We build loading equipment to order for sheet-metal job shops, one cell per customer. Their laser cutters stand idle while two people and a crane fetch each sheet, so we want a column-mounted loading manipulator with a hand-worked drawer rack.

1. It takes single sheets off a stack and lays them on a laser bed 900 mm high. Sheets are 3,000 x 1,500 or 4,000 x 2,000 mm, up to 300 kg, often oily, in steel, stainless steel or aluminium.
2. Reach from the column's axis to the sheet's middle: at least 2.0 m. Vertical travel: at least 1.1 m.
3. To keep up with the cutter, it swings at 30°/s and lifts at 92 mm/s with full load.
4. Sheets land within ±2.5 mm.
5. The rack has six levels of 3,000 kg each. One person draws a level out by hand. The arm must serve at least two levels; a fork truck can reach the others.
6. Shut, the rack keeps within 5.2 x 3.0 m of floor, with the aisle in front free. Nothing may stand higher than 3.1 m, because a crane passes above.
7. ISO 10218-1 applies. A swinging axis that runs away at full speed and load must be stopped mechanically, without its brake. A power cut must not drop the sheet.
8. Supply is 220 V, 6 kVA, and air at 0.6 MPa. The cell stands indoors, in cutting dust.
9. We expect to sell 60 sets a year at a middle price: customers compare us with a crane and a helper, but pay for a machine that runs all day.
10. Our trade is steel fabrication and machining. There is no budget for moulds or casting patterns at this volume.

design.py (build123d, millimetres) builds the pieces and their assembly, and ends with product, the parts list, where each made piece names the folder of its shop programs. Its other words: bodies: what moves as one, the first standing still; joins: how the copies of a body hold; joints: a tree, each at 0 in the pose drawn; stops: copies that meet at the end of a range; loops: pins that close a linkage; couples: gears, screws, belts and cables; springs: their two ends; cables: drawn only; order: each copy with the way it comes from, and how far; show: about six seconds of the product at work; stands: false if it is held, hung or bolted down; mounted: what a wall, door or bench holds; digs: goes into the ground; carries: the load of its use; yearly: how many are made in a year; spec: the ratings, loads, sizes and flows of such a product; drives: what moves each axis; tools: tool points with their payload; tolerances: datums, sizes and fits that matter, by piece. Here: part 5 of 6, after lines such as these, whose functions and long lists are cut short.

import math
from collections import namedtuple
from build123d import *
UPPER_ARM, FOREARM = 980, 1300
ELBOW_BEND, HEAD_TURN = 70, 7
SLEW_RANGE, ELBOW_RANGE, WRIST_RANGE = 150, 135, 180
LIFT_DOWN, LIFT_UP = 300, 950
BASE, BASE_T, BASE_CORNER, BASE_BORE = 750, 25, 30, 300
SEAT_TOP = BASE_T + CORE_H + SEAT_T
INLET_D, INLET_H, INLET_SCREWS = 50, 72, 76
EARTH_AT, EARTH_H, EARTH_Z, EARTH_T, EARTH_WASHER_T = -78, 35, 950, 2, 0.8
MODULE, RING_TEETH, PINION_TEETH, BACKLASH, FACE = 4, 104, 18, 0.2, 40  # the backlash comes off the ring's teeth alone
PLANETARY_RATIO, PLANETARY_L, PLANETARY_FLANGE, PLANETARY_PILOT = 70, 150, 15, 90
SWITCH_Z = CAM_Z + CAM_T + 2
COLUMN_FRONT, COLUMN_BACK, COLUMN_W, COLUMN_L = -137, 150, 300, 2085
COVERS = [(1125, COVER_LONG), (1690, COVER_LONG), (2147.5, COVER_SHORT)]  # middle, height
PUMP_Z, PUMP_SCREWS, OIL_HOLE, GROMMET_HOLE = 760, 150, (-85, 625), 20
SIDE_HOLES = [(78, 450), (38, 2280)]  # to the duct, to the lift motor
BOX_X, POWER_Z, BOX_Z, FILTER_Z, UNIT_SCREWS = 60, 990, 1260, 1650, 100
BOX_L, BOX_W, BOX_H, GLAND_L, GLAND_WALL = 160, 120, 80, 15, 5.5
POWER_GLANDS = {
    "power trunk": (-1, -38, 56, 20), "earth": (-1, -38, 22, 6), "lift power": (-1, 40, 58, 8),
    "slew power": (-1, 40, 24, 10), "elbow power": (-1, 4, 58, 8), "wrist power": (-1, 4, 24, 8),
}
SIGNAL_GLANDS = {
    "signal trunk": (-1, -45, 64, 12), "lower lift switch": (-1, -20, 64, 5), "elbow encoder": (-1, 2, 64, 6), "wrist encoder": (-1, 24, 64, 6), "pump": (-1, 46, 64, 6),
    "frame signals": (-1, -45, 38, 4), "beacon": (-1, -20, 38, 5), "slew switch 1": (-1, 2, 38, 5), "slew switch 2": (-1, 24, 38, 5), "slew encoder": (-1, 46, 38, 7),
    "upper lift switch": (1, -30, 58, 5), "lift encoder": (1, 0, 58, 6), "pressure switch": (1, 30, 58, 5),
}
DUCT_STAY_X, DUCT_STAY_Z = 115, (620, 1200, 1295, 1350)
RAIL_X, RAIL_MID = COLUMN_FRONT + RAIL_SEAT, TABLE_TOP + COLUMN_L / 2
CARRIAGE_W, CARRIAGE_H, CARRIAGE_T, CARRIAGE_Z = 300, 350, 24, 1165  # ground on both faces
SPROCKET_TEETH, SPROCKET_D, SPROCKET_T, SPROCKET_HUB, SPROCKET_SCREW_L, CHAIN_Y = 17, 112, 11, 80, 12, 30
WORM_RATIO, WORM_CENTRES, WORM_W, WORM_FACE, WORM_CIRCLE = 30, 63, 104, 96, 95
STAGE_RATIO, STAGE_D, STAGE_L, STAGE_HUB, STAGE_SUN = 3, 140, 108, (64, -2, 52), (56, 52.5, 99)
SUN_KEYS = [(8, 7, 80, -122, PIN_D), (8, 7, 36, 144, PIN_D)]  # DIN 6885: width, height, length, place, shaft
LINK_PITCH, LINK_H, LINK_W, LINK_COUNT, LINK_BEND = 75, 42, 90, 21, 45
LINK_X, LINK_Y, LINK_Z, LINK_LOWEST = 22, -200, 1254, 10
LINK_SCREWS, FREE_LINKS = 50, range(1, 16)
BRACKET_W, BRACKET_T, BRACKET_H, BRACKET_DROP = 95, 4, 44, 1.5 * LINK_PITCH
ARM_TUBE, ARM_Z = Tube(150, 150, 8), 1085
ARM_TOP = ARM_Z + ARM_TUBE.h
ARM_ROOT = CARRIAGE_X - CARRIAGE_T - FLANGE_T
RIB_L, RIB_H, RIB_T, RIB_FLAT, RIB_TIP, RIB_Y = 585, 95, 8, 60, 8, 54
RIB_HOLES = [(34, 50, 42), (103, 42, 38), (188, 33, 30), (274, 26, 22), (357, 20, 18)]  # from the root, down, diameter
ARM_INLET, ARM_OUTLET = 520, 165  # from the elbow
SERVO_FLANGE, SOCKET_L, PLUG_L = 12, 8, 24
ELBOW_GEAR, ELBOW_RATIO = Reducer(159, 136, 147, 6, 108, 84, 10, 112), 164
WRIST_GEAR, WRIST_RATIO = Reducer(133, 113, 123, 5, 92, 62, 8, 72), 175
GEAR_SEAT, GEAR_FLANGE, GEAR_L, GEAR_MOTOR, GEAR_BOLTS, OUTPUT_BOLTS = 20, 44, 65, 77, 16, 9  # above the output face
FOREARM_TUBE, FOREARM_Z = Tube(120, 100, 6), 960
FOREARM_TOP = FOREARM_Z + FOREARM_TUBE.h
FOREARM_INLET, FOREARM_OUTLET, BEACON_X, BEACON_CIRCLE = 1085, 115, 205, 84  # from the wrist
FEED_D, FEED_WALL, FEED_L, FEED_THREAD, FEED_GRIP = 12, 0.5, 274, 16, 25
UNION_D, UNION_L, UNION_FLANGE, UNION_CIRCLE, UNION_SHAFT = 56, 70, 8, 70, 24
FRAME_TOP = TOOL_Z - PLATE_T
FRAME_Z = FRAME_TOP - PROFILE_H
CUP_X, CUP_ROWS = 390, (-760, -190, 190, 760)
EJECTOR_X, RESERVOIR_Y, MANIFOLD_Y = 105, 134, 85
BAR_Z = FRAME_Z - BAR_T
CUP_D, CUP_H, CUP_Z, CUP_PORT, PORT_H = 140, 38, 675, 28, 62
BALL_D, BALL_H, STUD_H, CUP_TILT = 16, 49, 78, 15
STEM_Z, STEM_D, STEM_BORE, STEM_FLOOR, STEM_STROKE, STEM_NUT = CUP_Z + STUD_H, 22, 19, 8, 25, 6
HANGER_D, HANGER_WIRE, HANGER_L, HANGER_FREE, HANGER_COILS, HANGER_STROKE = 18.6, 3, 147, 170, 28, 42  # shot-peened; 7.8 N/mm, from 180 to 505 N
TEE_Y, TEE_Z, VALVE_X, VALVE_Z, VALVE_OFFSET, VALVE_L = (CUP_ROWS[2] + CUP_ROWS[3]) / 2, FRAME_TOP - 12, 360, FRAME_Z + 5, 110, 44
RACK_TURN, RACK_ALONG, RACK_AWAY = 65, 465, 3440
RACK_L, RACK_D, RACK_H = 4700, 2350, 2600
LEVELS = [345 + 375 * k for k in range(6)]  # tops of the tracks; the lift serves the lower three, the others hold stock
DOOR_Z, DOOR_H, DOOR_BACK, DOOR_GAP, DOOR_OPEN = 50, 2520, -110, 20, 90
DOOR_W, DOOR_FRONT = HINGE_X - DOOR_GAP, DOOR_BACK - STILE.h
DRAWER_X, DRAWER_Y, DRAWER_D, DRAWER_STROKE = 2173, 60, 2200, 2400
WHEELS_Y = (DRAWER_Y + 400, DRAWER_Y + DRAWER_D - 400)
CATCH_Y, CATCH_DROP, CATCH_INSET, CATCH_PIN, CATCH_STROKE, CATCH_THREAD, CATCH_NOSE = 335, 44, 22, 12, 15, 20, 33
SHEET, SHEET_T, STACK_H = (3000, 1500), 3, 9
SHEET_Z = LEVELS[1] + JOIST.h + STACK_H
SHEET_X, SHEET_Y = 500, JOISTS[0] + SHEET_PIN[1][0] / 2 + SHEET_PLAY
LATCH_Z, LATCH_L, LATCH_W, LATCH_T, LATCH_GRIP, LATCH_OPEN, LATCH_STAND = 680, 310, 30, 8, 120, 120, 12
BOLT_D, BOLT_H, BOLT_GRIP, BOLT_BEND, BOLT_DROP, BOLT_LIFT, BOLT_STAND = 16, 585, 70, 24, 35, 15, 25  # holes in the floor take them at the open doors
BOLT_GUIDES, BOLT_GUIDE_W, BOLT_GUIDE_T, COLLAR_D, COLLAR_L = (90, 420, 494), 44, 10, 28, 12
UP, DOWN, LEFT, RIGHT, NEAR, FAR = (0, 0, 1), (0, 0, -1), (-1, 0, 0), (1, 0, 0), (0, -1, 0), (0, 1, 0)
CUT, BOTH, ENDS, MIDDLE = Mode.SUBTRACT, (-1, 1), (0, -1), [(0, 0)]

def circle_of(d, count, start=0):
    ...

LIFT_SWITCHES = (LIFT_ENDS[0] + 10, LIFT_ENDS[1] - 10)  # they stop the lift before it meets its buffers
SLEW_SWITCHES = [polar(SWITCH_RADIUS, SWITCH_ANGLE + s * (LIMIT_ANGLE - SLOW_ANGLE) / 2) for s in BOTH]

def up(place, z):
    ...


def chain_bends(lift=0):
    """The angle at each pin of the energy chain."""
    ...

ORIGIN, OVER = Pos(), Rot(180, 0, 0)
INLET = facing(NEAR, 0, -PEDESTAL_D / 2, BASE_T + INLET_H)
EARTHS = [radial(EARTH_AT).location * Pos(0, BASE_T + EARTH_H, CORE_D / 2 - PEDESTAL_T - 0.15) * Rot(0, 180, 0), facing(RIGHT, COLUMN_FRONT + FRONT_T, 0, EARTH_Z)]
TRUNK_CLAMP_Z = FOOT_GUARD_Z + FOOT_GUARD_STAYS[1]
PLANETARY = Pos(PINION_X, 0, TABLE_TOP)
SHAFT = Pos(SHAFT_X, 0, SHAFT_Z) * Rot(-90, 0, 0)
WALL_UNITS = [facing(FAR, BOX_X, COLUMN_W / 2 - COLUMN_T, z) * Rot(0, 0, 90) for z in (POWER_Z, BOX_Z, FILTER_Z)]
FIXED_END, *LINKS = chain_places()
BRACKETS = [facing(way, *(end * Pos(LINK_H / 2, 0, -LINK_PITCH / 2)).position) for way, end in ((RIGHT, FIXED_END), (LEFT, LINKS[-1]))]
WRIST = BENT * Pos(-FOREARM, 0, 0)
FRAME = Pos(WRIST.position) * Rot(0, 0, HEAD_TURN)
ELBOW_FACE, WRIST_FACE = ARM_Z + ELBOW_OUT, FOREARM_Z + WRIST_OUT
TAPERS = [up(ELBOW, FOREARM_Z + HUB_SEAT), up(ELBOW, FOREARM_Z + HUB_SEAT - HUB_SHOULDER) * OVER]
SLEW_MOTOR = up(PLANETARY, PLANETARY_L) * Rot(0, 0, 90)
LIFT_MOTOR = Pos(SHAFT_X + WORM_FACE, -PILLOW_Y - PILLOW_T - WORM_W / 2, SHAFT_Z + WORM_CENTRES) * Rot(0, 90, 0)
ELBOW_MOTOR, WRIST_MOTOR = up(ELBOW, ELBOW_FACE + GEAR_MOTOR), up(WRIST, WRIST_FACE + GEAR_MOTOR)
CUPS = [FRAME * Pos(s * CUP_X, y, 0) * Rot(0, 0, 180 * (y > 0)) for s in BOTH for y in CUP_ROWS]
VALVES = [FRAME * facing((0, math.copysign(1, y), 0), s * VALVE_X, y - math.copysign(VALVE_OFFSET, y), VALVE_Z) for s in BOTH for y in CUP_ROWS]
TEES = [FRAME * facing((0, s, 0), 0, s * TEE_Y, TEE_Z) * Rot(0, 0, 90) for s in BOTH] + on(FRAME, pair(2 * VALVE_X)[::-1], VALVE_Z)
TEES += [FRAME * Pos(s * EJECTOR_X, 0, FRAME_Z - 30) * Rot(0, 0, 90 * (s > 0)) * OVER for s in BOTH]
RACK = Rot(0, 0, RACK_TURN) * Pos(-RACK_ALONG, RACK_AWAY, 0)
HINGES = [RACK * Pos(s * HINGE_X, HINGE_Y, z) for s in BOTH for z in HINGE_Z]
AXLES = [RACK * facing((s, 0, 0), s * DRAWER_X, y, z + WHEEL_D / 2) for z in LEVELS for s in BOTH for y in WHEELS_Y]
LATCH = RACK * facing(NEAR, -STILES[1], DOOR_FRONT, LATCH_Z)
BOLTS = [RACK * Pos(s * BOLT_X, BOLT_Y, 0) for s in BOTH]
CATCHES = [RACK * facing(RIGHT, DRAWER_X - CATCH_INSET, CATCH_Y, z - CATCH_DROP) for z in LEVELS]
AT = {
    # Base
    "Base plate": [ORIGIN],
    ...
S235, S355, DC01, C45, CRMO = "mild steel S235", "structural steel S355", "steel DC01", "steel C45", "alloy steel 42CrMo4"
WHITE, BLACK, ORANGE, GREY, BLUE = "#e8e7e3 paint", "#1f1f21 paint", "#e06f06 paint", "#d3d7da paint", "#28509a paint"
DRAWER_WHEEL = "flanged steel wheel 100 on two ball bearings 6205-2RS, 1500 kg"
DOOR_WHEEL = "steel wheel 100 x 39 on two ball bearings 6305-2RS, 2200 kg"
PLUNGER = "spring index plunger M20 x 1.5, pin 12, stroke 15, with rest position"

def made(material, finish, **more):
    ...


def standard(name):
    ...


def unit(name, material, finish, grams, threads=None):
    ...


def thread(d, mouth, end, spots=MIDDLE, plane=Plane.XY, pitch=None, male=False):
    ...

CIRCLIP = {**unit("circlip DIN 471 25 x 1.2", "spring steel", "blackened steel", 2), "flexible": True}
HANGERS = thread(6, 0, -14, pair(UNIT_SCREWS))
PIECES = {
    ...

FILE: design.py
    "Vacuum reservoir": unit("vacuum reservoir 0.75 l", "stainless steel", "stainless steel", 740, HANGERS),
    "Air manifold": unit("air manifold G1/4 with push-in ports and 24 V fieldbus node", "aluminium", "aluminium", 260, HANGERS),
    "Sheet sensor": unit("laser distance sensor 24 V 2 W", "aluminium", BLACK, 220, HANGERS),
    "Unit screw": standard("ISO7380 M6x20"),
    # Rack frame
    "Rack foot": made(S235, GREY),
    "Corner post": made(S235, GREY),
    "Post cap": made(DC01, GREY),
    "Side beam": made(S235, GREY),
    "Middle post": made(S235, GREY),
    "Side track": made(S355, GREY),
    "Sill": made(S235, GREY),
    "Top beam": made(S235, GREY),
    "Back post": made(S235, GREY),
    "Top tie": made(S235, GREY),
    "Door stop": made(S235, GREY),
    "Bolt socket": made(S235, GREY),
    "End stop": made(S235, GREY),
    "Track buffer": unit("cellular polyurethane buffer 40 x 50, M8 stud, 75 J", "TPU", "black rubber", 50, thread(8, 0, -12, male=True)),
    # Doors
    "Hinge pad": made(S235, GREY),
    "Hinge lug": made(S355, GREY),
    "Hinge pin": made(C45, "zinc steel"),
    "Thrust washer": unit("bronze thrust washer 25 x 44 x 3", "bronze", "bronze", 26),
    "Hinge shim": unit("shim washers DIN 988 25 x 35", "steel", "steel", 7),
    "Door stile": made(S235, GREY),
    "Stile cap": made(DC01, GREY),
    "Door beam": made(S235, GREY),
    "Door mullion": made(S235, GREY),
    "Door upright": made(S235, GREY),
    "Door track": made(S355, GREY),
    "Roller arm": made(S235, GREY),
    "Door roller": unit(DOOR_WHEEL, "steel", "zinc steel", 1750),
    "Door roller race": unit(DOOR_WHEEL, "steel", "steel", 260),
    "Latch pivot": made(S235, BLACK),
    "Latch rest": made(S235, GREY),
    "Latch bar": made(S355, BLACK),
    "Latch keeper": made(S235, BLACK),
    "Bolt guide": made(S235, GREY),
    "Bolt bush": unit("polyurethane wiper bush 16 x 20", "TPU", "black rubber", 2),
    "Drop bolt": made(S235, GREY),
    "Bolt collar": unit("shaft collar DIN 705 A 16 x 28 x 12", "steel", "blackened steel", 37, thread(6, COLLAR_D / 2, BOLT_D / 2, [(0, COLLAR_L / 2)], Plane.XZ)),
    "Collar set screw": standard("ISO4026 M6x8"),
    # Drawers
    "Drawer side": made(S355, BLUE),
    "Drawer joist": made(S355, BLUE),
    "Drawer tie": made(S355, BLUE),
    "Drawer doubler": made(S235, BLUE),
    "Drawer cap": made(DC01, BLUE),
    "Sheet stop": made(S235, BLUE),
    "Drawer handle": made(S235, BLACK),
    "Drawer peg": made(S235, BLUE),
    "Catch lug": made(S235, BLUE),
    "Catch body": unit(PLUNGER, "steel", "blackened steel", 80, thread(CATCH_THREAD, 0, CATCH_NOSE, pitch=1.5, male=True)),
    "Catch pin": unit(PLUNGER, "steel", "blackened steel", 60),
    "Sheet pin": made(C45, "zinc steel"),
    "Wheel axle": made(S355, "steel"),
    "Drawer wheel": unit(DRAWER_WHEEL, "steel", "zinc steel", 1750),
    "Drawer wheel race": unit(DRAWER_WHEEL, "steel", "steel", 150),
    "Circlip": CIRCLIP,
    "Sheet stack": {**unit("steel sheets 3000 x 1500", "steel", "dark grey paint", 318000), "prop": True},
    "Top sheet": {**unit("steel sheet 3000 x 1500 x 3", "steel", "steel", 106000), "prop": True},
    "Sheet pack": {**unit("pack of steel sheets 4000 x 2000 on bearers", "steel", "#3a3836 paint", 2850000), "prop": True},
}


def names(piece, *numbers):
    return [f"{piece}-{n}" for n in numbers or range(1, len(AT[piece]) + 1)]


def every(*pieces):
    return [name for piece in pieces for name in names(piece)]


def share(piece, k, count):
    """The copies of a piece that belong to the k-th of count like groups."""
    each = len(AT[piece]) // count
    return names(piece)[k * each:(k + 1) * each]


def place_of(copy):
    piece, _, number = copy.rpartition("-")
    return AT[piece][int(number) - 1]


def point(place, x=0, y=0, z=0):
    return [round(v, 3) for v in (place * Pos(x, y, z)).position]


def heading(place, way=UP):
    return [round(v, 6) + 0.0 for v in (place * Pos(*way)).position - place.position]


def earth_joint(n):
    return [f"Earth {piece}-{n}" for piece in ("lug", "washer", "screw")]  # the paint is taken off under the lug


def link_body(k):
    return "column" if k < FREE_LINKS[0] else "carriage" if k > FREE_LINKS[-1] else f"chain link {k}"


DOORS, DRAWERS = ("left door", "right door"), [f"drawer {k + 1}" for k in range(len(LEVELS))]
DOOR_PIECES = [
    "Door stile", "Stile cap", "Door beam", "Door mullion", "Door upright", "Door track", "Roller arm", "Door roller race", "Bolt guide", "Bolt bush",
]
DRAWER_PIECES = [
    "Drawer side", "Drawer joist", "Drawer tie", "Drawer doubler", "Drawer cap", "Sheet stop", "Drawer handle", "Drawer peg", "Drawer wheel race",
    "Catch lug", "Catch body",
]
WHEELS = every("Drawer wheel", "Door roller")
QUARTERED = ["End stop", "Track buffer", "Hinge pad", "Hinge lug"]  # left and right of the frame, left and right door
WHEEL_CARRIERS = [drawer for drawer in DRAWERS for _ in range(4)] + list(DOORS)


def bodies():
    found = {
        "base": every("Base plate"),
        "column": every(
            "Slewing ring inner", "Turntable", "Turntable screw", "Stop dog", "Slew crush tube", "Skirt", "Skirt screw", "Planetary case", "Slew motor", "Hood shell",
            "Hood side", "Hood lid", "Hood stay", "Hood screw", "Planetary screw", "Proximity switch", "Switch nut", "Column front", "Column shell",
            "Column strip", "Head plate", "Head plate screw", "Long cover", "Short cover", "Cover screw", "Rating plate", "Oil pump", "Oil tank", "Pump grommet",
            "Trunk clamp", "Power box", "Junction box", "Filter regulator", "Wall screw", "Cable duct", "Duct head", "Duct lid", "Duct stay", "Duct screw",
            "Fixed chain bracket", "Guide rail", "Rail screw", "Bearing block", "Bearing block screw", "Head bearing outer", "Worm case", "Lift stage case",
            "Gearbox screw", "Lift motor", "Tension lug", "Idler axle", "Idler bearing", "Idler circlip", "Tension screw", "Tension nut",
            "Lift chain", "Foot guard", "Foot guard stay", "Head guard", "Head guard stay", "Guard screw",
        ),
        "slew pinion": every("Planetary carrier", "Pinion", "Pinion retainer", "Pinion screw, thread lock"),
        "slew rotor": every("Planetary sun", "Slew rotor"),
        "carriage": every(
            "Moving chain bracket", "Guide block", "Chain anchor", "Chain comb", "Chain keeper", "Keeper spacer", "Keeper screw", "Carriage plate",
            "Block screw", "Anchor screw", "Root flange", "Root dowel", "Root screw", "Upper arm tube", "Arm rib", "Elbow housing",
            "Elbow reducer case", "Elbow adapter", "Elbow reducer screw", "Elbow motor", "Elbow lid", "Lid screw", "Elbow spindle", "Spindle screw",
            "Seal sleeve", "Elbow bearing cone", "Preload shim", "Bearing retainer", "Retainer screw, thread lock", "Fold stop", "Fold crush tube",
        ),
        "head shaft": every("Head bearing inner", "Head shaft", "Sprocket key", "Carrier key", "Head sprocket", "Sprocket set screw", "Lift stage carrier"),
        "sun shaft": every("Sun shaft", "Sun shaft circlip", "Gearbox key", "Sun key", "Worm wheel", "Lift stage sun"),
        "lift rotor": every("Worm", "Lift rotor"),
        "forearm": every(
            "Elbow reducer carrier", "Elbow shaft", "Elbow shaft screw", "Elbow bearing cup", "Elbow seal", "Fold dog", "Elbow hub", "Drive cap",
            "Drive cap screw", "Forearm tube", "Wrist housing", "Wrist reducer case", "Wrist adapter", "Wrist reducer screw", "Wrist motor",
            "Wrist motor screw", "Beacon base", "Beacon lens", "Rotary union shaft", "Feed tube", "Feed fitting",
        ),
        "elbow rotor": every("Elbow input gear", "Elbow rotor"),
        "suction frame": every(
            "Wrist reducer carrier", "Tool flange", "Tool flange screw", "Tool dowel", "Hub plate", "Hub screw", "Side profile", "End profile",
            "Cross profile", "Stringer profile", "Profile screw", "Profile cap", "Slot nut", "Plate screw", "Cup bar", "Bar screw", "Stem guide",
            "Centring ring", "Rotary union case", "Union screw", "Cup valve",
            "Guide nut", "Stem spring", "Hanger spring", "Tube tee", "Vacuum ejector", "Vacuum reservoir", "Air manifold", "Sheet sensor", "Unit screw",
        ),
        "wrist rotor": every("Wrist input gear", "Wrist rotor"),
        "left door": every("Latch pivot", "Latch rest"),
        "latch": every("Latch bar"),
        "right door": every("Latch keeper"),
        "drawer 2": every("Sheet stack", "Sheet pin"),
        "sheet": every("Top sheet"),
    }
    found["column"] += every("Stop block", "Buffer") + names("Energy chain end", 1) + names("Fitting screw", 3, 4, 5, 6)
    found["column"] += names("Motor screw")[:8] + names("Motor plug")[:4] + names("Conduit bush", 1, 2) + earth_joint(2)
    found["carriage"] += names("Energy chain end", 2) + names("Fitting screw", 7, 8) + names("Motor screw")[8:] + names("Motor plug", 5, 6) + names("Conduit bush", 3, 4, 5, 6)
    found["forearm"] += names("Fitting screw", 9, 10) + names("Motor plug", 7, 8) + names("Conduit bush", 7, 8)
    for k, link in enumerate(names("Energy chain link")):
        found.setdefault(link_body(k), []).append(link)
    for k in range(len(CUPS)):
        found[f"stem {k + 1}"] = [f"{piece}-{k + 1}" for piece in ("Cup stem", "Stem nut, thread lock")]
        found[f"hanger {k + 1}"] = [f"{piece}-{k + 1}" for piece in ("Hanger rod", "Ball stud")]
        found[f"cup {k + 1}"] = [f"{piece}-{k + 1}" for piece in ("Suction cup", "Cup holder")]
    for k, door in enumerate(DOORS):
        found[f"idler {k + 1}"] = names("Idler sprocket", k + 1)
        found[f"drop bolt {k + 1}"] = [f"{piece}-{k + 1}" for piece in ("Drop bolt", "Bolt collar", "Collar set screw")]
        found[door] += [c for piece in DOOR_PIECES for c in share(piece, k, 2)] + [c for piece in QUARTERED for c in share(piece, k + 2, 4)]
    for k, drawer in enumerate(DRAWERS):
        found[drawer] = [c for piece in DRAWER_PIECES for c in share(piece, k, len(DRAWERS))] + found.get(drawer, [])
        found[f"catch {k + 1}"] = names("Catch pin", k + 1)
    found["drawer 3"] += names("Sheet pack", 1)
    found["drawer 4"] += names("Sheet pack", 2)
    for n, (wheel, carrier) in enumerate(zip(WHEELS, WHEEL_CARRIERS), 1):
        found[f"wheel {n}"] = [wheel]
        found[carrier] += [f"Wheel axle-{n}", f"Circlip-{n}"]
    found["left door"] += names("Circlip")[-1:]
    return found


def joins():
    found = []

    def each(kind, firsts, seconds):
        found.extend([a, b, kind] for a in firsts for b in seconds)

    def paired(kind, firsts, seconds):
        found.extend([a, b, kind] for a, b in zip(firsts, seconds, strict=True))

    # All welds are MIG; those of the 2 mm covers are TIG. Every screw but those of covers and earth joints is set with thread lock.
    # Pedestal, column and links get their seats after welding
    each("weld", every("Pedestal core", "Pedestal shell"), every("Base plate", "Ring seat"))
    each("weld", every("Gusset"), every("Base plate", "Pedestal shell"))
    each("weld", every("Slew stop"), every("Ring seat", "Pedestal shell"))  # fillets of 8
    each("weld", every("Slew cam"), every("Pedestal shell"))
    each("weld", every("Column front", "Column shell", "Column strip"), every("Turntable", "Head plate"))
    each("weld", every("Column strip"), every("Column front", "Column shell"))
    each("weld", every("Column shell", "Tension lug", "Stop block"), every("Column front"))
    each("weld", every("Stop dog"), every("Turntable"))  # fillets of 10 on the tube's side and the inner end, 5 on the outer end
    paired("weld", every("Fixed chain bracket", "Moving chain bracket", "Duct lid", "Hood lid"), every("Column shell", "Carriage plate", "Duct head", "Hood shell"))
    each("weld", every("Hood side"), every("Hood shell", "Hood lid"))
    each("weld", every("Root flange", "Elbow housing", "Arm rib"), every("Upper arm tube"))
    each("weld", every("Arm rib"), every("Root flange"))
    each("weld", every("Elbow hub", "Wrist housing"), every("Forearm tube"))
    each("weld", every("Chain comb"), every("Chain anchor"))
    # Fold stop and dog have fillets of 3 along their flanks and 6 across their ends. All crush tubes are screwed in by hand, with thread lock.
    each("weld", every("Fold stop"), every("Upper arm tube"))
    each("weld", every("Fold dog"), every("Elbow hub", "Forearm tube"))
    paired("weld", every("Duct stay"), 2 * every("Cable duct") + 2 * every("Duct head"))
    each("glue", every("Rating plate"), names("Long cover", 1))
    each("press", every("Head bearing inner"), every("Head shaft"))
    each("press", every("Idler bearing"), every("Idler axle"))
    # The input gears and the worm are pushed onto the keys of the motor shafts
    paired("press", every("Planetary sun", "Worm", "Elbow input gear", "Wrist input gear"), every("Slew rotor", "Lift rotor", "Elbow rotor", "Wrist rotor"))
    paired("snap", names("Circlip")[len(WHEELS):-1], every("Hinge pin"))
    still = names("Energy chain link")[FREE_LINKS[-1] + 1:] + names("Energy chain end", 2)
    paired("linked", still[:-1] + names("Energy chain link", 1), still[1:] + names("Energy chain end", 1))
    each("press", every("Root dowel"), every("Carriage plate"))
    each("glue", every("Seal sleeve"), every("Elbow spindle"))  # retaining compound seals it, the upper cone clamps it
    each("press", every("Elbow bearing cone"), every("Elbow spindle"))  # the retainer draws the lower one home
    each("press", every("Elbow bearing cup", "Elbow seal"), every("Elbow hub"))
    each("glue", every("Elbow shaft"), every("Drive cap"))  # the hexagon carries the torque
    paired("press", every("Pump grommet", "Core grommet"), every("Column shell", "Pedestal core"))
    each("press", every("Tool dowel"), every("Tool flange"))
    each("press", every("Centring ring"), every("Hub plate"))
    each("glue", every("Feed tube"), every("Rotary union shaft"))
    each("crimp", every("Feed fitting"), every("Feed tube"))  # its nut closes the olive on the tube
    paired("press", every("Profile cap"), names("Side profile", 1, 1, 2, 2))
    paired("press", every("Conduit bush"), 2 * every("Column shell") + every("Moving chain bracket") + 3 * every("Upper arm tube") + 2 * every("Forearm tube"))
    paired("weld", every("Rack foot", "Post cap"), 2 * every("Corner post"))
    paired("weld", 2 * every("Sill") + 2 * every("Top beam"), 2 * every("Corner post"))
    each("weld", every("Back post"), names("Sill", 2) + names("Top beam", 2))
    each("weld", every("Top tie"), every("Top beam"))
    each("weld", every("Door stop", "Bolt socket"), names("Sill", 1))
    paired("weld", every("End stop"), every("Side track", "Door track"))
    paired("weld", every("Hinge lug"), every("Hinge pad"))
    paired("weld", every("Hinge pad"), names("Corner post", 1, 1, 3, 3) + names("Door stile", 1, 1, 3, 3))
    paired("weld", every("Stile cap", "Latch pivot", "Latch rest", "Latch keeper"), every("Door stile") + names("Door stile", 2, 2, 2, 4))
    paired("weld", every("Roller arm"), names("Door beam", 1, 3))
    paired("press", every("Bolt bush"), every("Bolt guide"))
    paired("weld", every("Wheel axle"), [side for side in every("Drawer side") for _ in WHEELS_Y] + every("Roller arm"))
    paired("weld", every("Drawer doubler", "Drawer cap"), 2 * every("Drawer side"))
    for k in range(2):
        half = lambda *pieces: [c for piece in pieces for c in share(piece, k, 2)]
        each("weld", half("Side beam", "Side track"), half("Corner post", "Middle post"))
        each("weld", half("Door beam", "Door track"), half("Door stile", "Door mullion", "Door upright"))
        each("weld", half("Bolt guide"), half("Door stile")[1:])
    for k in range(len(DRAWERS)):
        own = lambda *pieces: [c for piece in pieces for c in share(piece, k, len(DRAWERS))]
        joists = own("Drawer joist")
        each("weld", joists, own("Drawer side"))
        paired("weld", 2 * own("Drawer tie"), joists[:-1] + joists[1:])
        each("weld", own("Drawer doubler", "Drawer handle", "Drawer peg"), joists[:1])
        each("weld", own("Sheet stop"), joists[-1:])
        each("weld", own("Catch lug"), own("Drawer side")[1:])
    paired("rests", every("Sheet pin"), names("Drawer joist", 5, 5, 6, 6) + names("Drawer tie", 6))
    return found


def joint(name, kind, parent, place, way=UP, moves=None, **more):
    return {"name": name, "type": kind, "on": parent, "moves": moves or name, "at": point(place), "axis": heading(place, way), **more}


UNLOCKED = {"latch": LATCH_OPEN, "drop bolt 1": BOLT_LIFT, "drop bolt 2": BOLT_LIFT, "slew": 40}
OPENED, BOLTED = dict.fromkeys(DOORS, DOOR_OPEN), {"drop bolt 1": -BOLT_DROP, "drop bolt 2": -BOLT_DROP}
CLOSING_LINKS = (2, 13)
SHEET_POLE, SHEET_TURN, SHEET_RISE = Vector(50, 300), 180, 300  # the pole is measured from the column, square to the rack
# Each range is that of its axis alone: the controller keeps frame and sheet clear of the column and the rack.
JOINTS = [
    joint("slew", "hinge", "base", up(ORIGIN, SEAT_TOP + 25), moves="column", range=[-SLEW_RANGE, SLEW_RANGE]),
    joint("lift", "slide", "column", Pos(RAIL_X, 0, CARRIAGE_Z), moves="carriage", range=[-LIFT_DOWN, LIFT_UP]),
    joint("elbow", "hinge", "carriage", TAPERS[0], moves="forearm", range=[-ELBOW_RANGE - ELBOW_BEND, ELBOW_RANGE - ELBOW_BEND]),
    joint("wrist", "hinge", "forearm", up(WRIST, WRIST_FACE + GEAR_SEAT), moves="suction frame", range=[ELBOW_BEND - HEAD_TURN + s * WRIST_RANGE for s in BOTH]),
    joint("slew pinion", "hinge", "column", PLANETARY),
    joint("slew rotor", "hinge", "column", SLEW_MOTOR),
    joint("head shaft", "hinge", "column", SHAFT),
    joint("sun shaft", "hinge", "column", up(SHAFT, SUN_KEYS[0][3])),
    joint("lift rotor", "hinge", "column", LIFT_MOTOR),
    joint("elbow rotor", "hinge", "carriage", ELBOW_MOTOR),
    joint("wrist rotor", "hinge", "forearm", WRIST_MOTOR),
    *[joint(f"idler {n}", "hinge", "column", place, DOWN) for n, place in enumerate(AT["Idler sprocket"], 1)],
    *[joint(link_body(k), "hinge", link_body(k - 1), LINKS[k], FAR, range=[-(10 if k in CLOSING_LINKS else 1) - chain_bends()[k], LINK_BEND + 1 - chain_bends()[k]], limp=True) for k in FREE_LINKS],
    *[joint(f"stem {n}", "slide", "suction frame", up(cup, BAR_Z), range=[0, STEM_STROKE]) for n, cup in enumerate(CUPS, 1)],
    *[joint(f"hanger {n}", "slide", f"stem {n}", up(cup, STEM_Z + STEM_FLOOR), DOWN, range=[0, HANGER_STROKE]) for n, cup in enumerate(CUPS, 1)],
    *[joint(f"cup {n}", "ball", f"hanger {n}", up(cup, CUP_Z + BALL_H), range=[-CUP_TILT, CUP_TILT], slack=True) for n, cup in enumerate(CUPS, 1)],
    *[joint(door, "hinge", "base", HINGES[2 * k], (DOWN, UP)[k], range=[0, DOOR_OPEN], after=UNLOCKED) for k, door in enumerate(DOORS)],
    joint("latch", "hinge", "left door", up(LATCH, LATCH_STAND), range=[0, LATCH_OPEN], holds_by="hand"),
    *[joint(f"drop bolt {k + 1}", "slide", door, up(BOLTS[k], BOLT_GUIDES[1]), range=[-BOLT_DROP, BOLT_LIFT], holds_by=[f"Bolt bush-{3 * k + 1}", f"Drop bolt-{k + 1}"]) for k, door in enumerate(DOORS)],
    *[joint(drawer, "slide", "base", RACK * Pos(0, RACK_D / 2, z), NEAR, range=[0, DRAWER_STROKE], after=UNLOCKED | OPENED | BOLTED | {f"catch {n}": CATCH_STROKE}, lifts_off=True)
      for n, (drawer, z) in enumerate(zip(DRAWERS, LEVELS), 1)],
    *[joint(f"catch {n}", "slide", drawer, place, DOWN, range=[0, CATCH_STROKE]) for n, (drawer, place) in enumerate(zip(DRAWERS, CATCHES), 1)],
    joint("sheet", "turn-slide", "drawer 2", RACK * Pos(SHEET_POLE + (RACK_ALONG, DRAWER_STROKE - RACK_AWAY, SHEET_Z)),
          range={"slide": [0, 2000], "turn": [0, SHEET_TURN]}, after=UNLOCKED | OPENED | BOLTED | {"catch 2": CATCH_STROKE, "drawer 2": DRAWER_STROKE, "slew": -115, "elbow": -ELBOW_BEND, "wrist": 63, "sheet.slide": SHEET_RISE}, loose=True),
    *[joint(f"wheel {n}", "hinge", carrier, place_of(wheel)) for n, (wheel, carrier) in enumerate(zip(WHEELS, WHEEL_CARRIERS), 1)],
]
COUPLES = [
    {"follows": "slew pinion", "drive": "slew", "ratio": RING_TEETH / PINION_TEETH, "between": ["Pinion-1", "Slewing ring gear-1"]},
    {"follows": "slew rotor", "drive": "slew pinion", "ratio": PLANETARY_RATIO, "between": ["Planetary sun-1", "Planetary carrier-1"], "unit": True},
    *[{"follows": "head shaft", "drive": "lift", "between": [f"Chain comb-{n}", f"Head sprocket-{n}"], "belt": f"Lift chain-{n}"} for n in (1, 2)],
    *[{"follows": f"idler {n}", "drive": "head shaft", "between": [f"Idler sprocket-{n}", f"Head sprocket-{n}"], "belt": f"Lift chain-{n}"} for n in (1, 2)],
    {"follows": "sun shaft", "drive": "head shaft", "ratio": STAGE_RATIO, "between": ["Lift stage sun-1", "Lift stage carrier-1"], "unit": True},
    {"follows": "lift rotor", "drive": "sun shaft", "ratio": WORM_RATIO, "between": ["Worm-1", "Worm wheel-1"], "unit": True},
    {"follows": "elbow rotor", "drive": "elbow", "ratio": ELBOW_RATIO, "between": ["Elbow input gear-1", "Elbow reducer carrier-1"], "unit": True},
    {"follows": "wrist rotor", "drive": "wrist", "ratio": WRIST_RATIO, "between": ["Wrist input gear-1", "Wrist reducer carrier-1"], "unit": True},
]


# Order of assembly


def put(copies, travel=100, way=UP, frame=None):
    """Steps for a piece's copies, or a list of copies. They come from way, in the frame given or else in each one's own."""
    steps = {}
    for copy in names(copies) if isinstance(copies, str) else copies:
        steps.setdefault(tuple(heading(frame or place_of(copy), way)), []).append(copy)
    return [{"put": group, "from": list(source), "travel": travel} for source, group in steps.items()]


def lower(copies, travel=200, way=UP):
    return put(copies, travel, way, ORIGIN)


def aside(name, steps, travel=300, way=UP, frame=ORIGIN, path=None):
    return [{"group": name, "steps": steps}, {"put": [f"@{name}"], **({"path": path} if path else {"from": heading(frame, way), "travel": travel})}]

def base_steps():
    return [
        *put("Base plate"), *put("Pedestal core"), *put("Ring seat"), *put("Pedestal shell", 250), *lower("Gusset"), *put("Slew stop"), *put("Slew cam"),
        *put("Levelling screw"), *put("Base connector"), *put(names("Fitting screw", 1, 2)),
        *put(every("Slewing ring gear", "Slewing ring inner")), *put("Ring screw"),
        *put("Core grommet", 30), *[step for copy in earth_joint(1) for step in put([copy], 500)],
    ]


def column_steps():
    idler = [*put("Idler axle"), *lower(["Idler bearing-1", "Idler sprocket-1"], 80, NEAR), *lower(["Idler bearing-2", "Idler sprocket-2"], 80, FAR), *put("Idler circlip", 60)]
    bearing = lambda n: [f"Head bearing outer-{n}", f"Head bearing inner-{n}"]
    shaft = [
        *put("Head shaft"), *put("Sprocket key", 30, RIGHT), *put("Head sprocket", 200), *put("Sprocket set screw", 30),
        *put(bearing(1), 50, DOWN), *put(bearing(2), 100, DOWN), *put("Carrier key", 30, RIGHT),
    ]
    sun = [*put("Sun shaft"), *put("Sun shaft circlip", 120, DOWN), *put("Gearbox key", 30, RIGHT)]
    stage = [*put(every("Lift stage case", "Lift stage carrier", "Lift stage sun")), *put(["Bearing block-2"]), *put(names("Gearbox screw")[4:])]
    head = [
        *lower(every("Worm case", "Worm wheel", "Worm")), *put(["Bearing block-1"]), *put(names("Gearbox screw")[:4]), *aside("sun shaft", sun, 140, FAR),
        *aside("head shaft", shaft, 260, FAR), *put("Sun key", 30, RIGHT), *aside("lift stage", stage, 140, FAR),
        *put(every("Lift motor", "Lift rotor")), *put(names("Motor screw")[4:8], 200),
    ]
    return [
        *put("Column front"), *put("Tension lug"), *put("Stop block"), *lower("Column shell", 100, RIGHT), *lower("Column strip", 50, FAR), *put("Head plate"),
        *lower("Turntable", 100, DOWN), *put("Stop dog"), *lower("Fixed chain bracket", 100, NEAR),
        *put(names("Proximity switch", 1, 2)), *put(names("Proximity switch", 3, 4), 100, DOWN), *put("Switch nut", 60), *put(names("Conduit bush", 1, 2)),
        *aside("idler", idler, path=[[90, 0, 0], [0, 0, 800], [400, 0, 0]]), *put("Tension nut", 100, RIGHT), *put("Tension screw", 90),
        *put(["Guide rail-1", "Guide block-3", "Guide block-4"]), *put(["Guide rail-2", "Guide block-1", "Guide block-2"]),
        *rail_screw_steps(), *put("Buffer", 30), *put("Slew crush tube", 30), *put("Head plate screw"),
        *aside("lift drive", head), *put("Bearing block screw", 200),
        *[{"put": [copy], "path": [[0, -100, 0], [300, 0, 0]]} for copy in every("Power box", "Junction box", "Filter regulator")], *put("Wall screw"),
        {"put": every("Trunk clamp"), "path": [[12, 0, 0], [0, 0, -200], [300, 0, 0]]}, *[step for copy in earth_joint(2) for step in put([copy], 300)], *put("Pump grommet", 20),
        *lower("Skirt", 150, DOWN), *put("Skirt screw"),
    ]


def rail_screw_steps():
    """The blocks are pushed along the rails to uncover the screws beneath them."""
    covered = [c for c in names("Rail screw") if abs(place_of(c).position.Z - CARRIAGE_Z) < CARRIAGE_H / 2 + 20]
    free = [c for c in names("Rail screw") if c not in covered]
    return [*put(free), {**put(covered)[0], "aside": dict.fromkeys(names("Guide block"), [0, 0, 450])}]


def slew_steps():
    drive = [
        *lower(every("Planetary case", "Planetary carrier", "Planetary sun")), *put("Pinion", 80, DOWN), *put("Pinion retainer"), *put("Pinion screw, thread lock"),
    ]
    hood = [*put("Hood shell"), *lower("Hood side", 400), *put("Hood lid")]
    return [
        *aside("slew drive", drive), *[{"put": [c], "path": [[0, 0, 45], [0, 4 * place_of(c).position.Y, 0]]} for c in names("Planetary screw")],
        *put(every("Slew motor", "Slew rotor")),
        *put(names("Motor screw")[:4], 200), *put(names("Motor plug")[:4], 20), *put("Hood stay"),
        *aside("hood", hood, path=[[0, 0, 40], [300, 0, 0]]), *put("Hood screw"), *lower("Pedestal cover", 50, FAR), *put("Pedestal cover screw"),
    ]


def carriage_steps():
    return [
        *put("Chain keeper"), *[{"put": [chain], "in_place": "wound"} for chain in names("Lift chain")], *put("Keeper spacer"),
        *aside("anchor", [*put("Chain anchor"), *lower("Chain comb", 60, RIGHT)], 100, LEFT), *put("Keeper screw"),
        *aside("carriage", [*put("Carriage plate"), *lower("Moving chain bracket", 100, NEAR)], 100, LEFT),
        *put("Block screw"), *put("Anchor screw"), *put("Root dowel"),
    ]


def arm_steps():
    bearing = lambda n: [f"Elbow bearing cone-{n}", f"Elbow bearing cup-{n}"]
    upper = [
        *put("Upper arm tube"), *lower("Root flange", 100, RIGHT), *lower("Elbow housing", 200, LEFT), *lower("Arm rib", 150, DOWN), *put("Fold stop"),
        *lower(every("Elbow reducer case", "Elbow reducer carrier", "Elbow input gear")), *put("Elbow adapter"), *put("Elbow reducer screw", 150),
        *put(every("Elbow motor", "Elbow rotor")), *put(names("Motor screw")[8:], 200), *put("Elbow lid", 200), *put("Lid screw", 200),
        *put("Elbow shaft", 60, DOWN), *put("Elbow shaft screw", 200), *put("Elbow spindle", 150, DOWN), *put("Spindle screw", 150), *put("Seal sleeve", 150, DOWN),
        *put("Fold crush tube", 30),
    ]
    forearm = [
        *put("Forearm tube"), *put("Elbow hub", 200, RIGHT), *put("Wrist housing", 200, LEFT), *put("Fold dog"), *put(bearing(1)), *put("Elbow seal"),
        *lower(every("Wrist reducer case", "Wrist reducer carrier", "Wrist input gear")), *put("Wrist adapter"), *put("Wrist reducer screw", 150),
        *put(every("Wrist motor", "Wrist rotor")), *put("Wrist motor screw", 200),
        *aside("tool flange", [*put("Tool flange"), *put("Tool dowel")], 50, DOWN), *put("Tool flange screw"),
        *put(every("Beacon base", "Beacon lens")), *put(names("Fitting screw", 9, 10), 200),
    ]
    root_screws = [{"put": [c], "path": [[-60, 0, 0], [0, *(4 * u for u in (point(place_of(c))[1], point(place_of(c))[2] - CARRIAGE_Z))]]} for c in names("Root screw")]
    return [
        *aside("link 1", upper, 100, LEFT), *root_screws, *aside("link 2", forearm, 260, DOWN), *put(bearing(2)),
        *aside("retainer", [*put("Bearing retainer"), *put("Preload shim")], 60, DOWN), *put("Retainer screw, thread lock"),
        *put("Drive cap", 60, DOWN), *put("Drive cap screw"),
        *put(names("Conduit bush")[2:], 30), *put(names("Motor plug")[4:], 20),
    ]


def frame_steps():
    nuts = names("Slot nut")
    return [
        *lower("Stringer profile"), *put(nuts[4:8], 400, RIGHT), *put("Cross profile", 100, RIGHT), *put(names("Profile screw")[:8]),
        *put(["Side profile-1"], 100, RIGHT), *put("End profile", 100, RIGHT), *put(nuts[:4] + nuts[8:], 700, RIGHT),
        *put(["Side profile-2"], 100, RIGHT), *put(names("Profile screw")[8:]), *put("Profile cap"), *put("Hub plate"), *put("Centring ring"), *put("Plate screw"),
        *lower(every("Vacuum ejector", "Vacuum reservoir", "Air manifold", "Sheet sensor"), 100, DOWN), *put("Unit screw"), *put("Cup bar"), *put("Bar screw"),
        *put("Stem guide", 100, DOWN), *put("Guide nut"), *put("Stem spring", 100, DOWN), *put("Cup stem", 200, DOWN), *put("Stem nut, thread lock"), *put("Hanger spring", 200), *put("Hanger rod", 200),
        *[step for cup in zip(names("Ball stud"), names("Suction cup"), names("Cup holder")) for step in put(list(cup), 40, DOWN)], *lower(every("Cup valve", "Tube tee"), 200, DOWN),
    ]


def cover_steps():
    chain = [{"put": [link], "in_place": "opened"} for link in names("Energy chain link") + names("Energy chain end", 2)]
    return [
        *lower(["Energy chain end-1"], 120, NEAR), *put(names("Fitting screw", 5, 6)), *chain, *put(names("Fitting screw", 7, 8)),
        *aside("duct", [*put("Cable duct"), *put(names("Duct stay", 1, 2), 120, DOWN)], 150, NEAR),
        *aside("duct head", [*put("Duct head"), *put(names("Duct stay", 3, 4), 120, DOWN), *put("Duct lid")], 150, NEAR),
        *[{"put": [c], "path": [[0, 100, 0], [0, 0, COVERS[0][0] - z], [300, 0, 0]]} for c, z in zip(names("Duct screw"), DUCT_STAY_Z)],
        *put(every("Foot guard stay", "Head guard stay")), *put(every("Foot guard", "Head guard"), 150, RIGHT), *put("Guard screw"),
        *put(every("Long cover", "Short cover")), *put("Cover screw"), *put("Rating plate"), *put(every("Oil pump", "Oil tank")), *put(names("Fitting screw", 3, 4), 150),
    ]


def rack_steps():
    bring = lambda copies, way=UP, travel=300: put(copies, travel, way, RACK)
    steps = [*bring(every("Rack foot", "Bolt socket")), *bring("Corner post"), *bring(names("Side beam", 1, 3), UP, 2700), *bring("Middle post"), *bring(names("Side beam", 2, 4))]
    for k, way in enumerate((RIGHT, LEFT)):
        steps += [*bring(share("Side track", k, 2), way), *bring(share("End stop", k, 4) + share("Hinge pad", k, 4), way)]
        steps += [*bring(share("Hinge lug", k, 4), way)]
    steps += [*bring(["Sill-1"], FAR, RACK_D), *bring(["Sill-2"], FAR), *bring("Back post"), *bring("Top beam"), *bring("Top tie"), *bring("Post cap"), *bring("Door stop", NEAR)]
    steps += put(share("Track buffer", 0, 2), RACK_D)
    for k, drawer in enumerate(DRAWERS):
        own = lambda *pieces: [c for piece in pieces for c in share(piece, k, len(DRAWERS))]
        four = range(4 * k + 1, 4 * k + 5)
        welded = [*bring(own("Drawer side")), *bring(own("Drawer joist")), *bring(own("Drawer tie", "Sheet stop")), *bring(own("Drawer doubler", "Drawer handle", "Drawer peg"), NEAR), *bring(own("Drawer cap"), NEAR), *bring(own("Catch lug"), DOWN)]
        wheeled = [*put(names("Wheel axle", *four)), *[step for n in four for step in put([f"Drawer wheel-{n}", f"Drawer wheel race-{n}"])], *put(names("Circlip", *four))]
        loaded = [*bring("Sheet pin"), *bring("Sheet stack"), *bring("Top sheet")] if drawer == "drawer 2" else []
        steps += aside(drawer, welded + wheeled + loaded, RACK_D, NEAR, RACK) + put(own("Catch body", "Catch pin"), 80, DOWN)
    steps += bring("Sheet pack", NEAR, RACK_D)
    for k, door in enumerate(DOORS):
        half = lambda *pieces: [c for piece in pieces for c in share(piece, k, 2)]
        roller = len(AXLES) + k + 1
        welded = [
            *bring(half("Door stile")), *bring(half("Door beam"), NEAR), *bring(half("Door mullion", "Door upright"), FAR), *bring(half("Stile cap")),
            *bring(half("Door track", "Roller arm"), FAR), *bring(share("End stop", k + 2, 4) + share("Hinge pad", k + 2, 4), FAR), *bring(share("Hinge lug", k + 2, 4), FAR),
            *bring(half("Bolt guide"), NEAR), *bring(every("Latch keeper") if k else every("Latch pivot", "Latch rest"), NEAR),
            *put(names("Wheel axle", roller)), *put(half("Door roller", "Door roller race")), *put(names("Circlip", roller)), *put(share("Track buffer", k + 2, 4), DOOR_W),
            *bring(half("Bolt bush"), UP, 20),
        ]
        steps += [*bring(half("Thrust washer"), UP, 40), *aside(door, welded, 400, NEAR, RACK), *put(half("Hinge pin"), 60), *put(half("Hinge shim"), 20, DOWN)]
        steps += [*bring(half("Bolt collar"), NEAR), *bring(half("Drop bolt"), UP, 520), *put(half("Collar set screw"))]
    swung = {"at": point(LATCH), "axis": heading(LATCH), "angle": 45}
    return [*steps, {**put("Latch bar")[0], "turn": swung}, *put(names("Circlip")[len(WHEELS):], 20)]


def pedestal_steps():
    """Base and column meet lying on trestles, so that a straight driver reaches the turntable's screws through the bore of the base plate."""
    return [*base_steps(), *aside("column", column_steps()), *put("Turntable screw", 400)]


ORDER = [
    *rack_steps(), *aside("column on its base", pedestal_steps()), *slew_steps(), *carriage_steps(), *arm_steps(),
    *aside("suction frame", frame_steps(), 100, DOWN), *put("Hub screw"),
    *aside("rotary union", [*put(every("Rotary union case", "Rotary union shaft")), *put("Feed tube")], 400, DOWN), *put("Union screw"), *put("Feed fitting"), *cover_steps(),
]


def via(body, place, *stops):
    """Points of a cable on one body: (x, y, z) in the place given, and its direction there where that is fixed."""
    return [(body, point(place, *s[:3]), heading(place, s[3]) if len(s) > 3 else None) for s in stops]


def lead(d, finish, *runs):
    stops = [s for run in runs for s in run]
    legs = [(Vector(b[1]) - Vector(a[1])).normalized() for a, b in zip(stops, stops[1:])]
    ways = [(a + b).normalized() for a, b in zip(legs[:1] + legs, legs + legs[-1:])]
    return {"d": d, "finish": finish, "through": [[body, at, way or [round(v, 3) for v in smooth]] for (body, at, way), smooth in zip(stops, ways)]}


def gland(name, leaving=1):
    """A cable's way out of its gland, or into it if leaving is -1. Under the junction box it steps out to pass the power box."""
    end, across, out, _ = (POWER_GLANDS | SIGNAL_GLANDS)[name]
    way = (end * leaving, 0, 0)
    stops = [(end * (BOX_L / 2 + GLAND_L), across, -out, way)]
    if name in SIGNAL_GLANDS and end < 0:
        stops += [(POWER_Z - BOX_Z - s * BOX_L / 2, across, -out - 52, way) for s in BOTH]
    return via("column", WALL_UNITS[name in SIGNAL_GLANDS], *stops[::leaving])


def cables():
    black, earth, power, signal, air = "black rubber", "#b5c92a rubber", "#e8590c rubber", "#3f9b3a rubber", "#2a6fd0 rubber"
    base, column, carriage = ((lambda *stops, body=body: via(body, ORIGIN, *stops)) for body in ("base", "column", "carriage"))
    forearm, frame = (lambda *stops: via("forearm", WRIST, *stops)), (lambda *stops: via("suction frame", FRAME, *stops))
    lug = lambda body, n, way: via(body, EARTHS[n], (0, 24, 4.5, way))
    plug = lambda body, n: via(body, AT["Motor plug"][n - 1], (0, 0, PLUG_L, DOWN))
    inlet, wall, (duct_x, duct_z), (top_x, top_z) = BASE_T + INLET_H, -COLUMN_W / 2, *SIDE_HOLES
    arm_in, arm_out, forearm_mid = ARM_INLET - UPPER_ARM, ARM_OUTLET - UPPER_ARM, FOREARM_Z + FOREARM_TUBE.h / 2
    trunk = lambda x, v: base((x, -270, inlet + v, FAR), (x, -80, inlet + v, FAR), (x, -v, inlet + 80, UP)) + column((x, -v, TRUNK_CLAMP_Z - 15, UP), (x, -v, TRUNK_CLAMP_Z + 15, UP))
    oil_y, oil_z = OIL_HOLE
    through_wall = lambda u, v: column((COLUMN_BACK + 6, oil_y + u, oil_z + v, LEFT), (COLUMN_BACK - 14, oil_y + u, oil_z + v, LEFT))
    lift_switch = lambda z: column((COLUMN_FRONT + 55, 0, z, RIGHT), (-30, 0, z, RIGHT))
    found = [
        # Floor conduit, and the trunks that rise through the slewing ring
        lead(38, black, via("base", INLET, (0, 0, 32, UP)), base((100, -465, 45), (240, -470, 19), (400, -400, 19))),
        lead(20, black, trunk(-11, 0), gland("power trunk", -1)),
        lead(12, signal, trunk(9, -7), gland("signal trunk", -1)),
        lead(12, air, trunk(9, 7), column((-15, 30, POWER_Z - BOX_L / 2, UP), (-15, 50, BOX_Z, UP), (-15, 98, FILTER_Z - 50, UP), (BOX_X - 27, 98, FILTER_Z, RIGHT))),
        # Protective earth: connector, pedestal, across the slewing ring to the column, power box
        lead(6, earth, base((0, -270, inlet - 16, FAR), (0, -140, inlet - 16, FAR), (20, -118, inlet - 16, RIGHT), (38, -120, inlet + 12, UP)), lug("base", 0, NEAR)),
        lead(6, earth, lug("base", 0, FAR), base((35, -90, inlet + 30, FAR), (0, -16, inlet + 90, UP)),
             column((0, -16, TRUNK_CLAMP_Z - 15, UP), (0, -16, TRUNK_CLAMP_Z + 15, UP), (-20, 0, EARTH_Z + 55, LEFT), (-85, 0, EARTH_Z + 55, LEFT)), lug("column", 1, NEAR)),
        lead(6, earth, lug("column", 1, FAR), column((-70, 70, EARTH_Z), (-35, 110, EARTH_Z - 70, DOWN), (-6, 118, EARTH_Z - 105, RIGHT)), gland("earth", -1)),
        # Slew motor, switches, oil pump and its two lines to the chains
        lead(10, power, gland("slew power"), column((74, 60, 480, DOWN), (145, 62, 410, RIGHT), (230, 125, 440), (244, 135, 495, UP)), plug("column", 1)),
        lead(7, signal, gland("slew encoder"), column((102, 70, 500, DOWN), (145, 72, 450, RIGHT), (210, 125, 470), (240, 120, 545)), plug("column", 2)),
        *[lead(5, black, column((x, y, SWITCH_Z + 55, UP), (195, 65 + y / 3, 350), (150, y / 3, 360, LEFT), (120, y / 3, 420, UP)), gland(f"slew switch {n}", -1)) for n, (x, y) in enumerate(SLEW_SWITCHES, 1)],
        lead(5, black, lift_switch(LIFT_SWITCHES[0]), gland("lower lift switch", -1)),
        lead(5, black, lift_switch(LIFT_SWITCHES[1]), column((5, 20, LIFT_SWITCHES[1] - 40, DOWN), (15, 30, BOX_Z + 215, DOWN)), gland("upper lift switch", -1)),
        lead(5, black, column((BOX_X, 58, FILTER_Z, NEAR), (BOX_X + 15, 25, FILTER_Z - 50, DOWN), (85, 40, BOX_Z + 215, DOWN)), gland("pressure switch", -1)),
        lead(6, black, column((190, -72, PUMP_Z + 45, NEAR), (184, -96, PUMP_Z + 10, DOWN)), through_wall(-3.5, 0), column((90, -40, oil_z + 70, UP)), gland("pump", -1)),
        *[lead(4, black, column((168, s * 4 - 40, PUMP_Z - 10, DOWN)), through_wall(3, 2.2 * s), column((110, s * 3 - 70, oil_z + 50, UP), (20, s * 3, 2230, UP), (-42, s * CHAIN_Y, 2290, LEFT))) for s in BOTH],
        # Lift motor
        lead(8, power, gland("lift power"), column((122, 40, POWER_Z - 160, NEAR), (122, -10, POWER_Z - 100, UP), (top_x - 4, -70, top_z - 70, UP), (top_x - 4, wall + 14, top_z, NEAR))),
        lead(6, signal, gland("lift encoder"), column((50, 20, BOX_Z + 215, UP), (top_x + 4, -70, top_z - 70, UP), (top_x + 4, wall + 14, top_z, NEAR))),
        lead(16, black, column((top_x, wall + 14, top_z, NEAR), (top_x, wall - 8, top_z, NEAR), (15, -220, 2305), (-12, -230, 2360), (22, -210, 2405), (75, -190, 2398))),
        lead(8, power, column((75, -190, 2398, (0.95, 0.2, -0.25)), (119, -155, 2374, FAR)), plug("column", 3)),
        lead(6, signal, column((75, -190, 2398, (0.95, 0.2, -0.25)), (165, -160, 2362)), plug("column", 4)),
        # Conduit from the energy chain through the rib into link 1
        lead(28, black, via("carriage", BRACKETS[1], (0, -BRACKET_DROP, 12, UP)), carriage(
            (-295, -180, 1110), (ARM_ROOT - RIB_HOLES[0][0], -RIB_Y, ARM_Z - RIB_HOLES[0][1], FAR), (-365, 25, 1018, LEFT), (arm_in, 0, ARM_Z + 14, UP))),
        # Loop over the elbow
        lead(28, black, carriage((arm_out, -30, ARM_TOP - 14, UP), (-880, -30, 1365), (-1030, -50, 1412)), via("forearm", ORIGIN, (-1115, -225, 1290)), forearm((FOREARM_INLET, 0, FOREARM_TOP - 12, DOWN))),
        # Hose from the rotary union to the manifold. It turns with the frame, and its spare length hangs below the sweep of link 2.
        lead(24, black, frame(
            (0, 0, FRAME_TOP - UNION_L, DOWN), (-65, 50, 778), (-230, 280, 785), (-345, 440, 810), (-410, 525, 885), (-495, 500, 935), (-505, 330, 935),
            (-455, 110, 910), (-430, -5, 860), (-345, -60, 808), (-85, -MANIFOLD_Y, 795, RIGHT), (0, -MANIFOLD_Y, FRAME_TOP - 40, UP))),
    ]
    # Up the duct, through the energy chain and along link 1: elbow power and encoder, wrist power and encoder, air, frame signals, beacon.
    air_source = column((BOX_X + 27, 98, FILTER_Z, RIGHT), (122, 60, FILTER_Z - 15), (115, 0, FILTER_Z - 120, DOWN))
    wired = ("elbow power", "elbow encoder", "wrist power", "wrist encoder", "frame signals", "beacon")
    lines = [((POWER_GLANDS | SIGNAL_GLANDS)[name][3], black, gland(name)) for name in wired]
    lines.insert(4, (6, air, air_source))
    for k, ((d, finish, source), (u, w)) in enumerate(zip(lines, circle_of(15, 6) + MIDDLE)):
        x, z, v = duct_x + u, duct_z + w, 9 * (k - 3)
        y = LINK_Y + v
        rise = column((x, -80, z + 50, DOWN), (x, wall + 10, z, NEAR), (x, wall - 6, z, NEAR), (x, y, z + 45, UP), (duct_x + 4, y, 1345, UP), (52, y, 1377, LEFT), (LINK_X, y, 1345, DOWN))
        chain = [via(link_body(n), link, (0, v, -LINK_PITCH / 2, DOWN)) for n, link in enumerate(LINKS[:-3])]
        found.append(lead(d, finish, source, rise, *chain, via("carriage", LINKS[-3], (-w, u, -LINK_PITCH / 2, DOWN)), via("carriage", BRACKETS[1], *[(-u, w - BRACKET_DROP, out, UP) for out in (-6, 12)])))
        y = u + (30 if k < 2 else -30)
        inside = carriage((arm_in + w, u, ARM_Z + 14, UP), (arm_in - 70, y, 1160 + w, LEFT), (arm_out + 60, y, 1160 + w, LEFT), (arm_out + w, y, ARM_TOP - 14 * (k > 1), UP))
        found.append(lead(d, finish, inside, plug("carriage", 5 + k) if k < 2 else []))
    # Inside link 2: wrist motor, beacon, and air and signals for the frame
    along = lambda y, z: forearm((FOREARM_INLET, y / 3, FOREARM_TOP - 12, DOWN), (FOREARM_INLET - 50, y, forearm_mid + z, LEFT), (BEACON_X + 60, y, forearm_mid + z, LEFT))
    feed_foot = FRAME_TOP - FEED_GRIP
    feed = lambda y: forearm(
        (FOREARM_OUTLET + 50, 13 + y, forearm_mid + y, LEFT), (FOREARM_OUTLET + 9, y, FOREARM_TOP, UP), (75, y, feed_foot + FEED_L - 10),
        (22, y, feed_foot + FEED_L + 26, LEFT), (0, y, feed_foot + FEED_L + 4, DOWN), (0, y, feed_foot, DOWN))
    found += [
        lead(8, black, along(-10, -8), forearm((FOREARM_OUTLET + 45, -5, forearm_mid - 8, LEFT), (FOREARM_OUTLET, -5, FOREARM_TOP, UP)), plug("forearm", 7)),
        lead(6, black, along(0, -8), forearm((FOREARM_OUTLET + 45, 5, forearm_mid - 8, LEFT), (FOREARM_OUTLET, 5, FOREARM_TOP, UP)), plug("forearm", 8)),
        lead(5, black, along(-22, 0), forearm((BEACON_X, 0, FOREARM_TOP, UP))),
        lead(6, black, along(12, -5), feed(-2)),
        lead(4, black, along(14, 5), feed(3)),
        lead(4, black, frame((20, 12 - MANIFOLD_Y, FRAME_TOP - 20, FAR), (55, 0, FRAME_TOP - 25, FAR), (20, MANIFOLD_Y - 12, FRAME_TOP - 25, FAR))),
    ]
    # Two vacuum circuits that share nothing. Each ejector has its valve lead, its air, its own reservoir and a tee under it.
    port, tee_z = FRAME_TOP - 60, TEES[-1].position.Z
    outlet = lambda place, way: via("suction frame", place, *[(*(Vector(way) * depth), way) for depth in (12, VALVE_L / 2)])
    entry = lambda place, way: [(body, at, [-v for v in out]) for body, at, out in outlet(place, way)[::-1]]
    for s, end_tee, side_tee, tee in zip(BOTH, TEES[:2], TEES[2:4], TEES[4:]):
        x = s * EJECTOR_X
        found += [
            lead(4, black, frame((s * 55, 12 - MANIFOLD_Y, FRAME_TOP - 20, FAR), (x - s * 16, -35, FRAME_TOP - 25, (s, 0, 0)))),
            lead(6, air, frame((s * 40, -MANIFOLD_Y, FRAME_TOP - 40, DOWN), (s * 66, -35 - s * 35, port - 30), (x, -s * 50, port, UP))),
            lead(8, black, frame((s * 50, s * RESERVOIR_Y, FRAME_TOP - 78, DOWN), (s * 72, s * 92, port - 48), (x, s * 50, port, UP))),
            lead(10, black, frame((x, 0, port, DOWN)), entry(tee, DOWN)),
            # The first serves the four outer cups, the second the four inner ones, so either holds the sheet about its middle.
            lead(10, black, outlet(TEES[4], (0, -s, 0)), frame((-EJECTOR_X, s * 215, tee_z, (0, s, 0))), entry(end_tee, DOWN)),
            lead(10, black, outlet(TEES[5], (0, s, 0)), frame(*[(0, -40, tee_z - 15, LEFT), (x, -40, tee_z - 27, LEFT)] * (s < 0), (s * (VALVE_X - 45), 0, tee_z - 27, (s, 0, 0))), entry(side_tee, DOWN)),
        ]
    for n, (cup, valve, (side, row)) in enumerate(zip(CUPS, VALVES, [(s, y) for s in BOTH for y in CUP_ROWS]), 1):
        end = math.copysign(1, row)
        source = outlet(TEES[2 + (side > 0)], (0, end, 0))
        if abs(row) > TEE_Y:
            y = end * TEE_Y
            source = outlet(TEES[end > 0], (0, side * end, 0)) + frame((side * 170, y, TEE_Z + 5), (side * 285, y + end * 20, FRAME_Z - 12), (side * 345, y + end * 70, FRAME_Z - 14))
        slack = frame((side * (CUP_X + 45), row - end * 50, FRAME_Z - 37))  # for the strokes of stem and hanger
        found += [
            lead(10, black, source, entry(valve, DOWN)),
            lead(10, "clear", outlet(valve, UP), slack, via(f"cup {n}", cup, *[(0, CUP_PORT, CUP_Z + PORT_H - depth, DOWN) for depth in (0, 18)])),
        ]
    return found


def show():
    def pose(slew, lift, elbow, wrist):
        chain = {link_body(k): chain_bends(lift)[k] - chain_bends()[k] for k in FREE_LINKS if k not in CLOSING_LINKS}
        return {"slew": slew, "lift": lift, "elbow": elbow, "wrist": wrist, **chain}

    def stages(count, seconds, move):
        return [{"move": move((k + 1) / count), "seconds": seconds / count, "steady": True} for k in range(count)]

    def arm(lift, turn=0):
        """The axes that hold the frame over the sheet, once this has turned so far about its pole."""
        wrist = SHEET_POLE + (middle - SHEET_POLE).rotate(Axis.Z, turn)
        bend = math.acos((wrist.length ** 2 - UPPER_ARM ** 2 - FOREARM ** 2) / (2 * UPPER_ARM * FOREARM))
        lag = math.atan2(FOREARM * math.sin(bend), UPPER_ARM + FOREARM * math.cos(bend))
        slew, elbow = math.degrees(math.atan2(wrist.Y, wrist.X) % math.tau - lag) + RACK_TURN - 180, math.degrees(bend) - ELBOW_BEND
        return pose(slew, lift, elbow, RACK_TURN - 90 - HEAD_TURN + turn - slew - elbow)

    middle = Vector(SHEET_X - RACK_ALONG, RACK_AWAY - DRAWER_STROKE + SHEET_Y + SHEET[1] / 2)  # of the drawn sheet, from the column
    hover, pick = 450, SHEET_Z + SHEET_T - CUP_Z
    return [
        *stages(3, 0.6, lambda t: pose(t * UNLOCKED["slew"], t * hover, 0, 0)),
        {"move": UNLOCKED, "seconds": 0.2}, {"move": OPENED, "seconds": 0.6}, {"move": BOLTED | {"catch 2": CATCH_STROKE}, "seconds": 0.1},
        {"move": {"drawer 2": DRAWER_STROKE}, "seconds": 0.6}, {"move": {"catch 2": 0}, "seconds": 0.1},
        {"move": arm(hover), "seconds": 1},
        *stages(2, 0.5, lambda t: arm(hover + t * (pick - hover))),
        *stages(3, 0.6, lambda t: {**arm(pick + t * SHEET_RISE), "sheet.slide": t * SHEET_RISE}),
        *stages(12, 2.1, lambda t: {**arm(pick + SHEET_RISE, t * SHEET_TURN), "sheet.turn": t * SHEET_TURN}),
        *stages(3, 0.6, lambda t: {**arm(pick + (1 - t) * SHEET_RISE, SHEET_TURN), "sheet.slide": (1 - t) * SHEET_RISE}),
    ]


product = {
    "name": "Column robot arm for sheet loading, with drawer rack",
    "yearly": 60,
    "pieces": {name: spec if "bought" in spec else {"folder": name.lower().replace(" ", "_"), **spec} for name, spec in PIECES.items()},
    "bodies": bodies(),
    "joins": joins(),
    "joints": JOINTS,
    "couples": COUPLES,
    "loops": [{"between": [link_body(FREE_LINKS[-1]), "carriage"], "at": point(LINKS[FREE_LINKS[-1] + 1]), "axis": list(FAR)}],
    "stops": [
        {"joint": "lift", "at": -LIFT_DOWN, "between": ["Chain anchor-1", "Buffer-1"]},
        {"joint": "lift", "at": LIFT_UP, "between": ["Chain anchor-1", "Buffer-2"]},
    ],
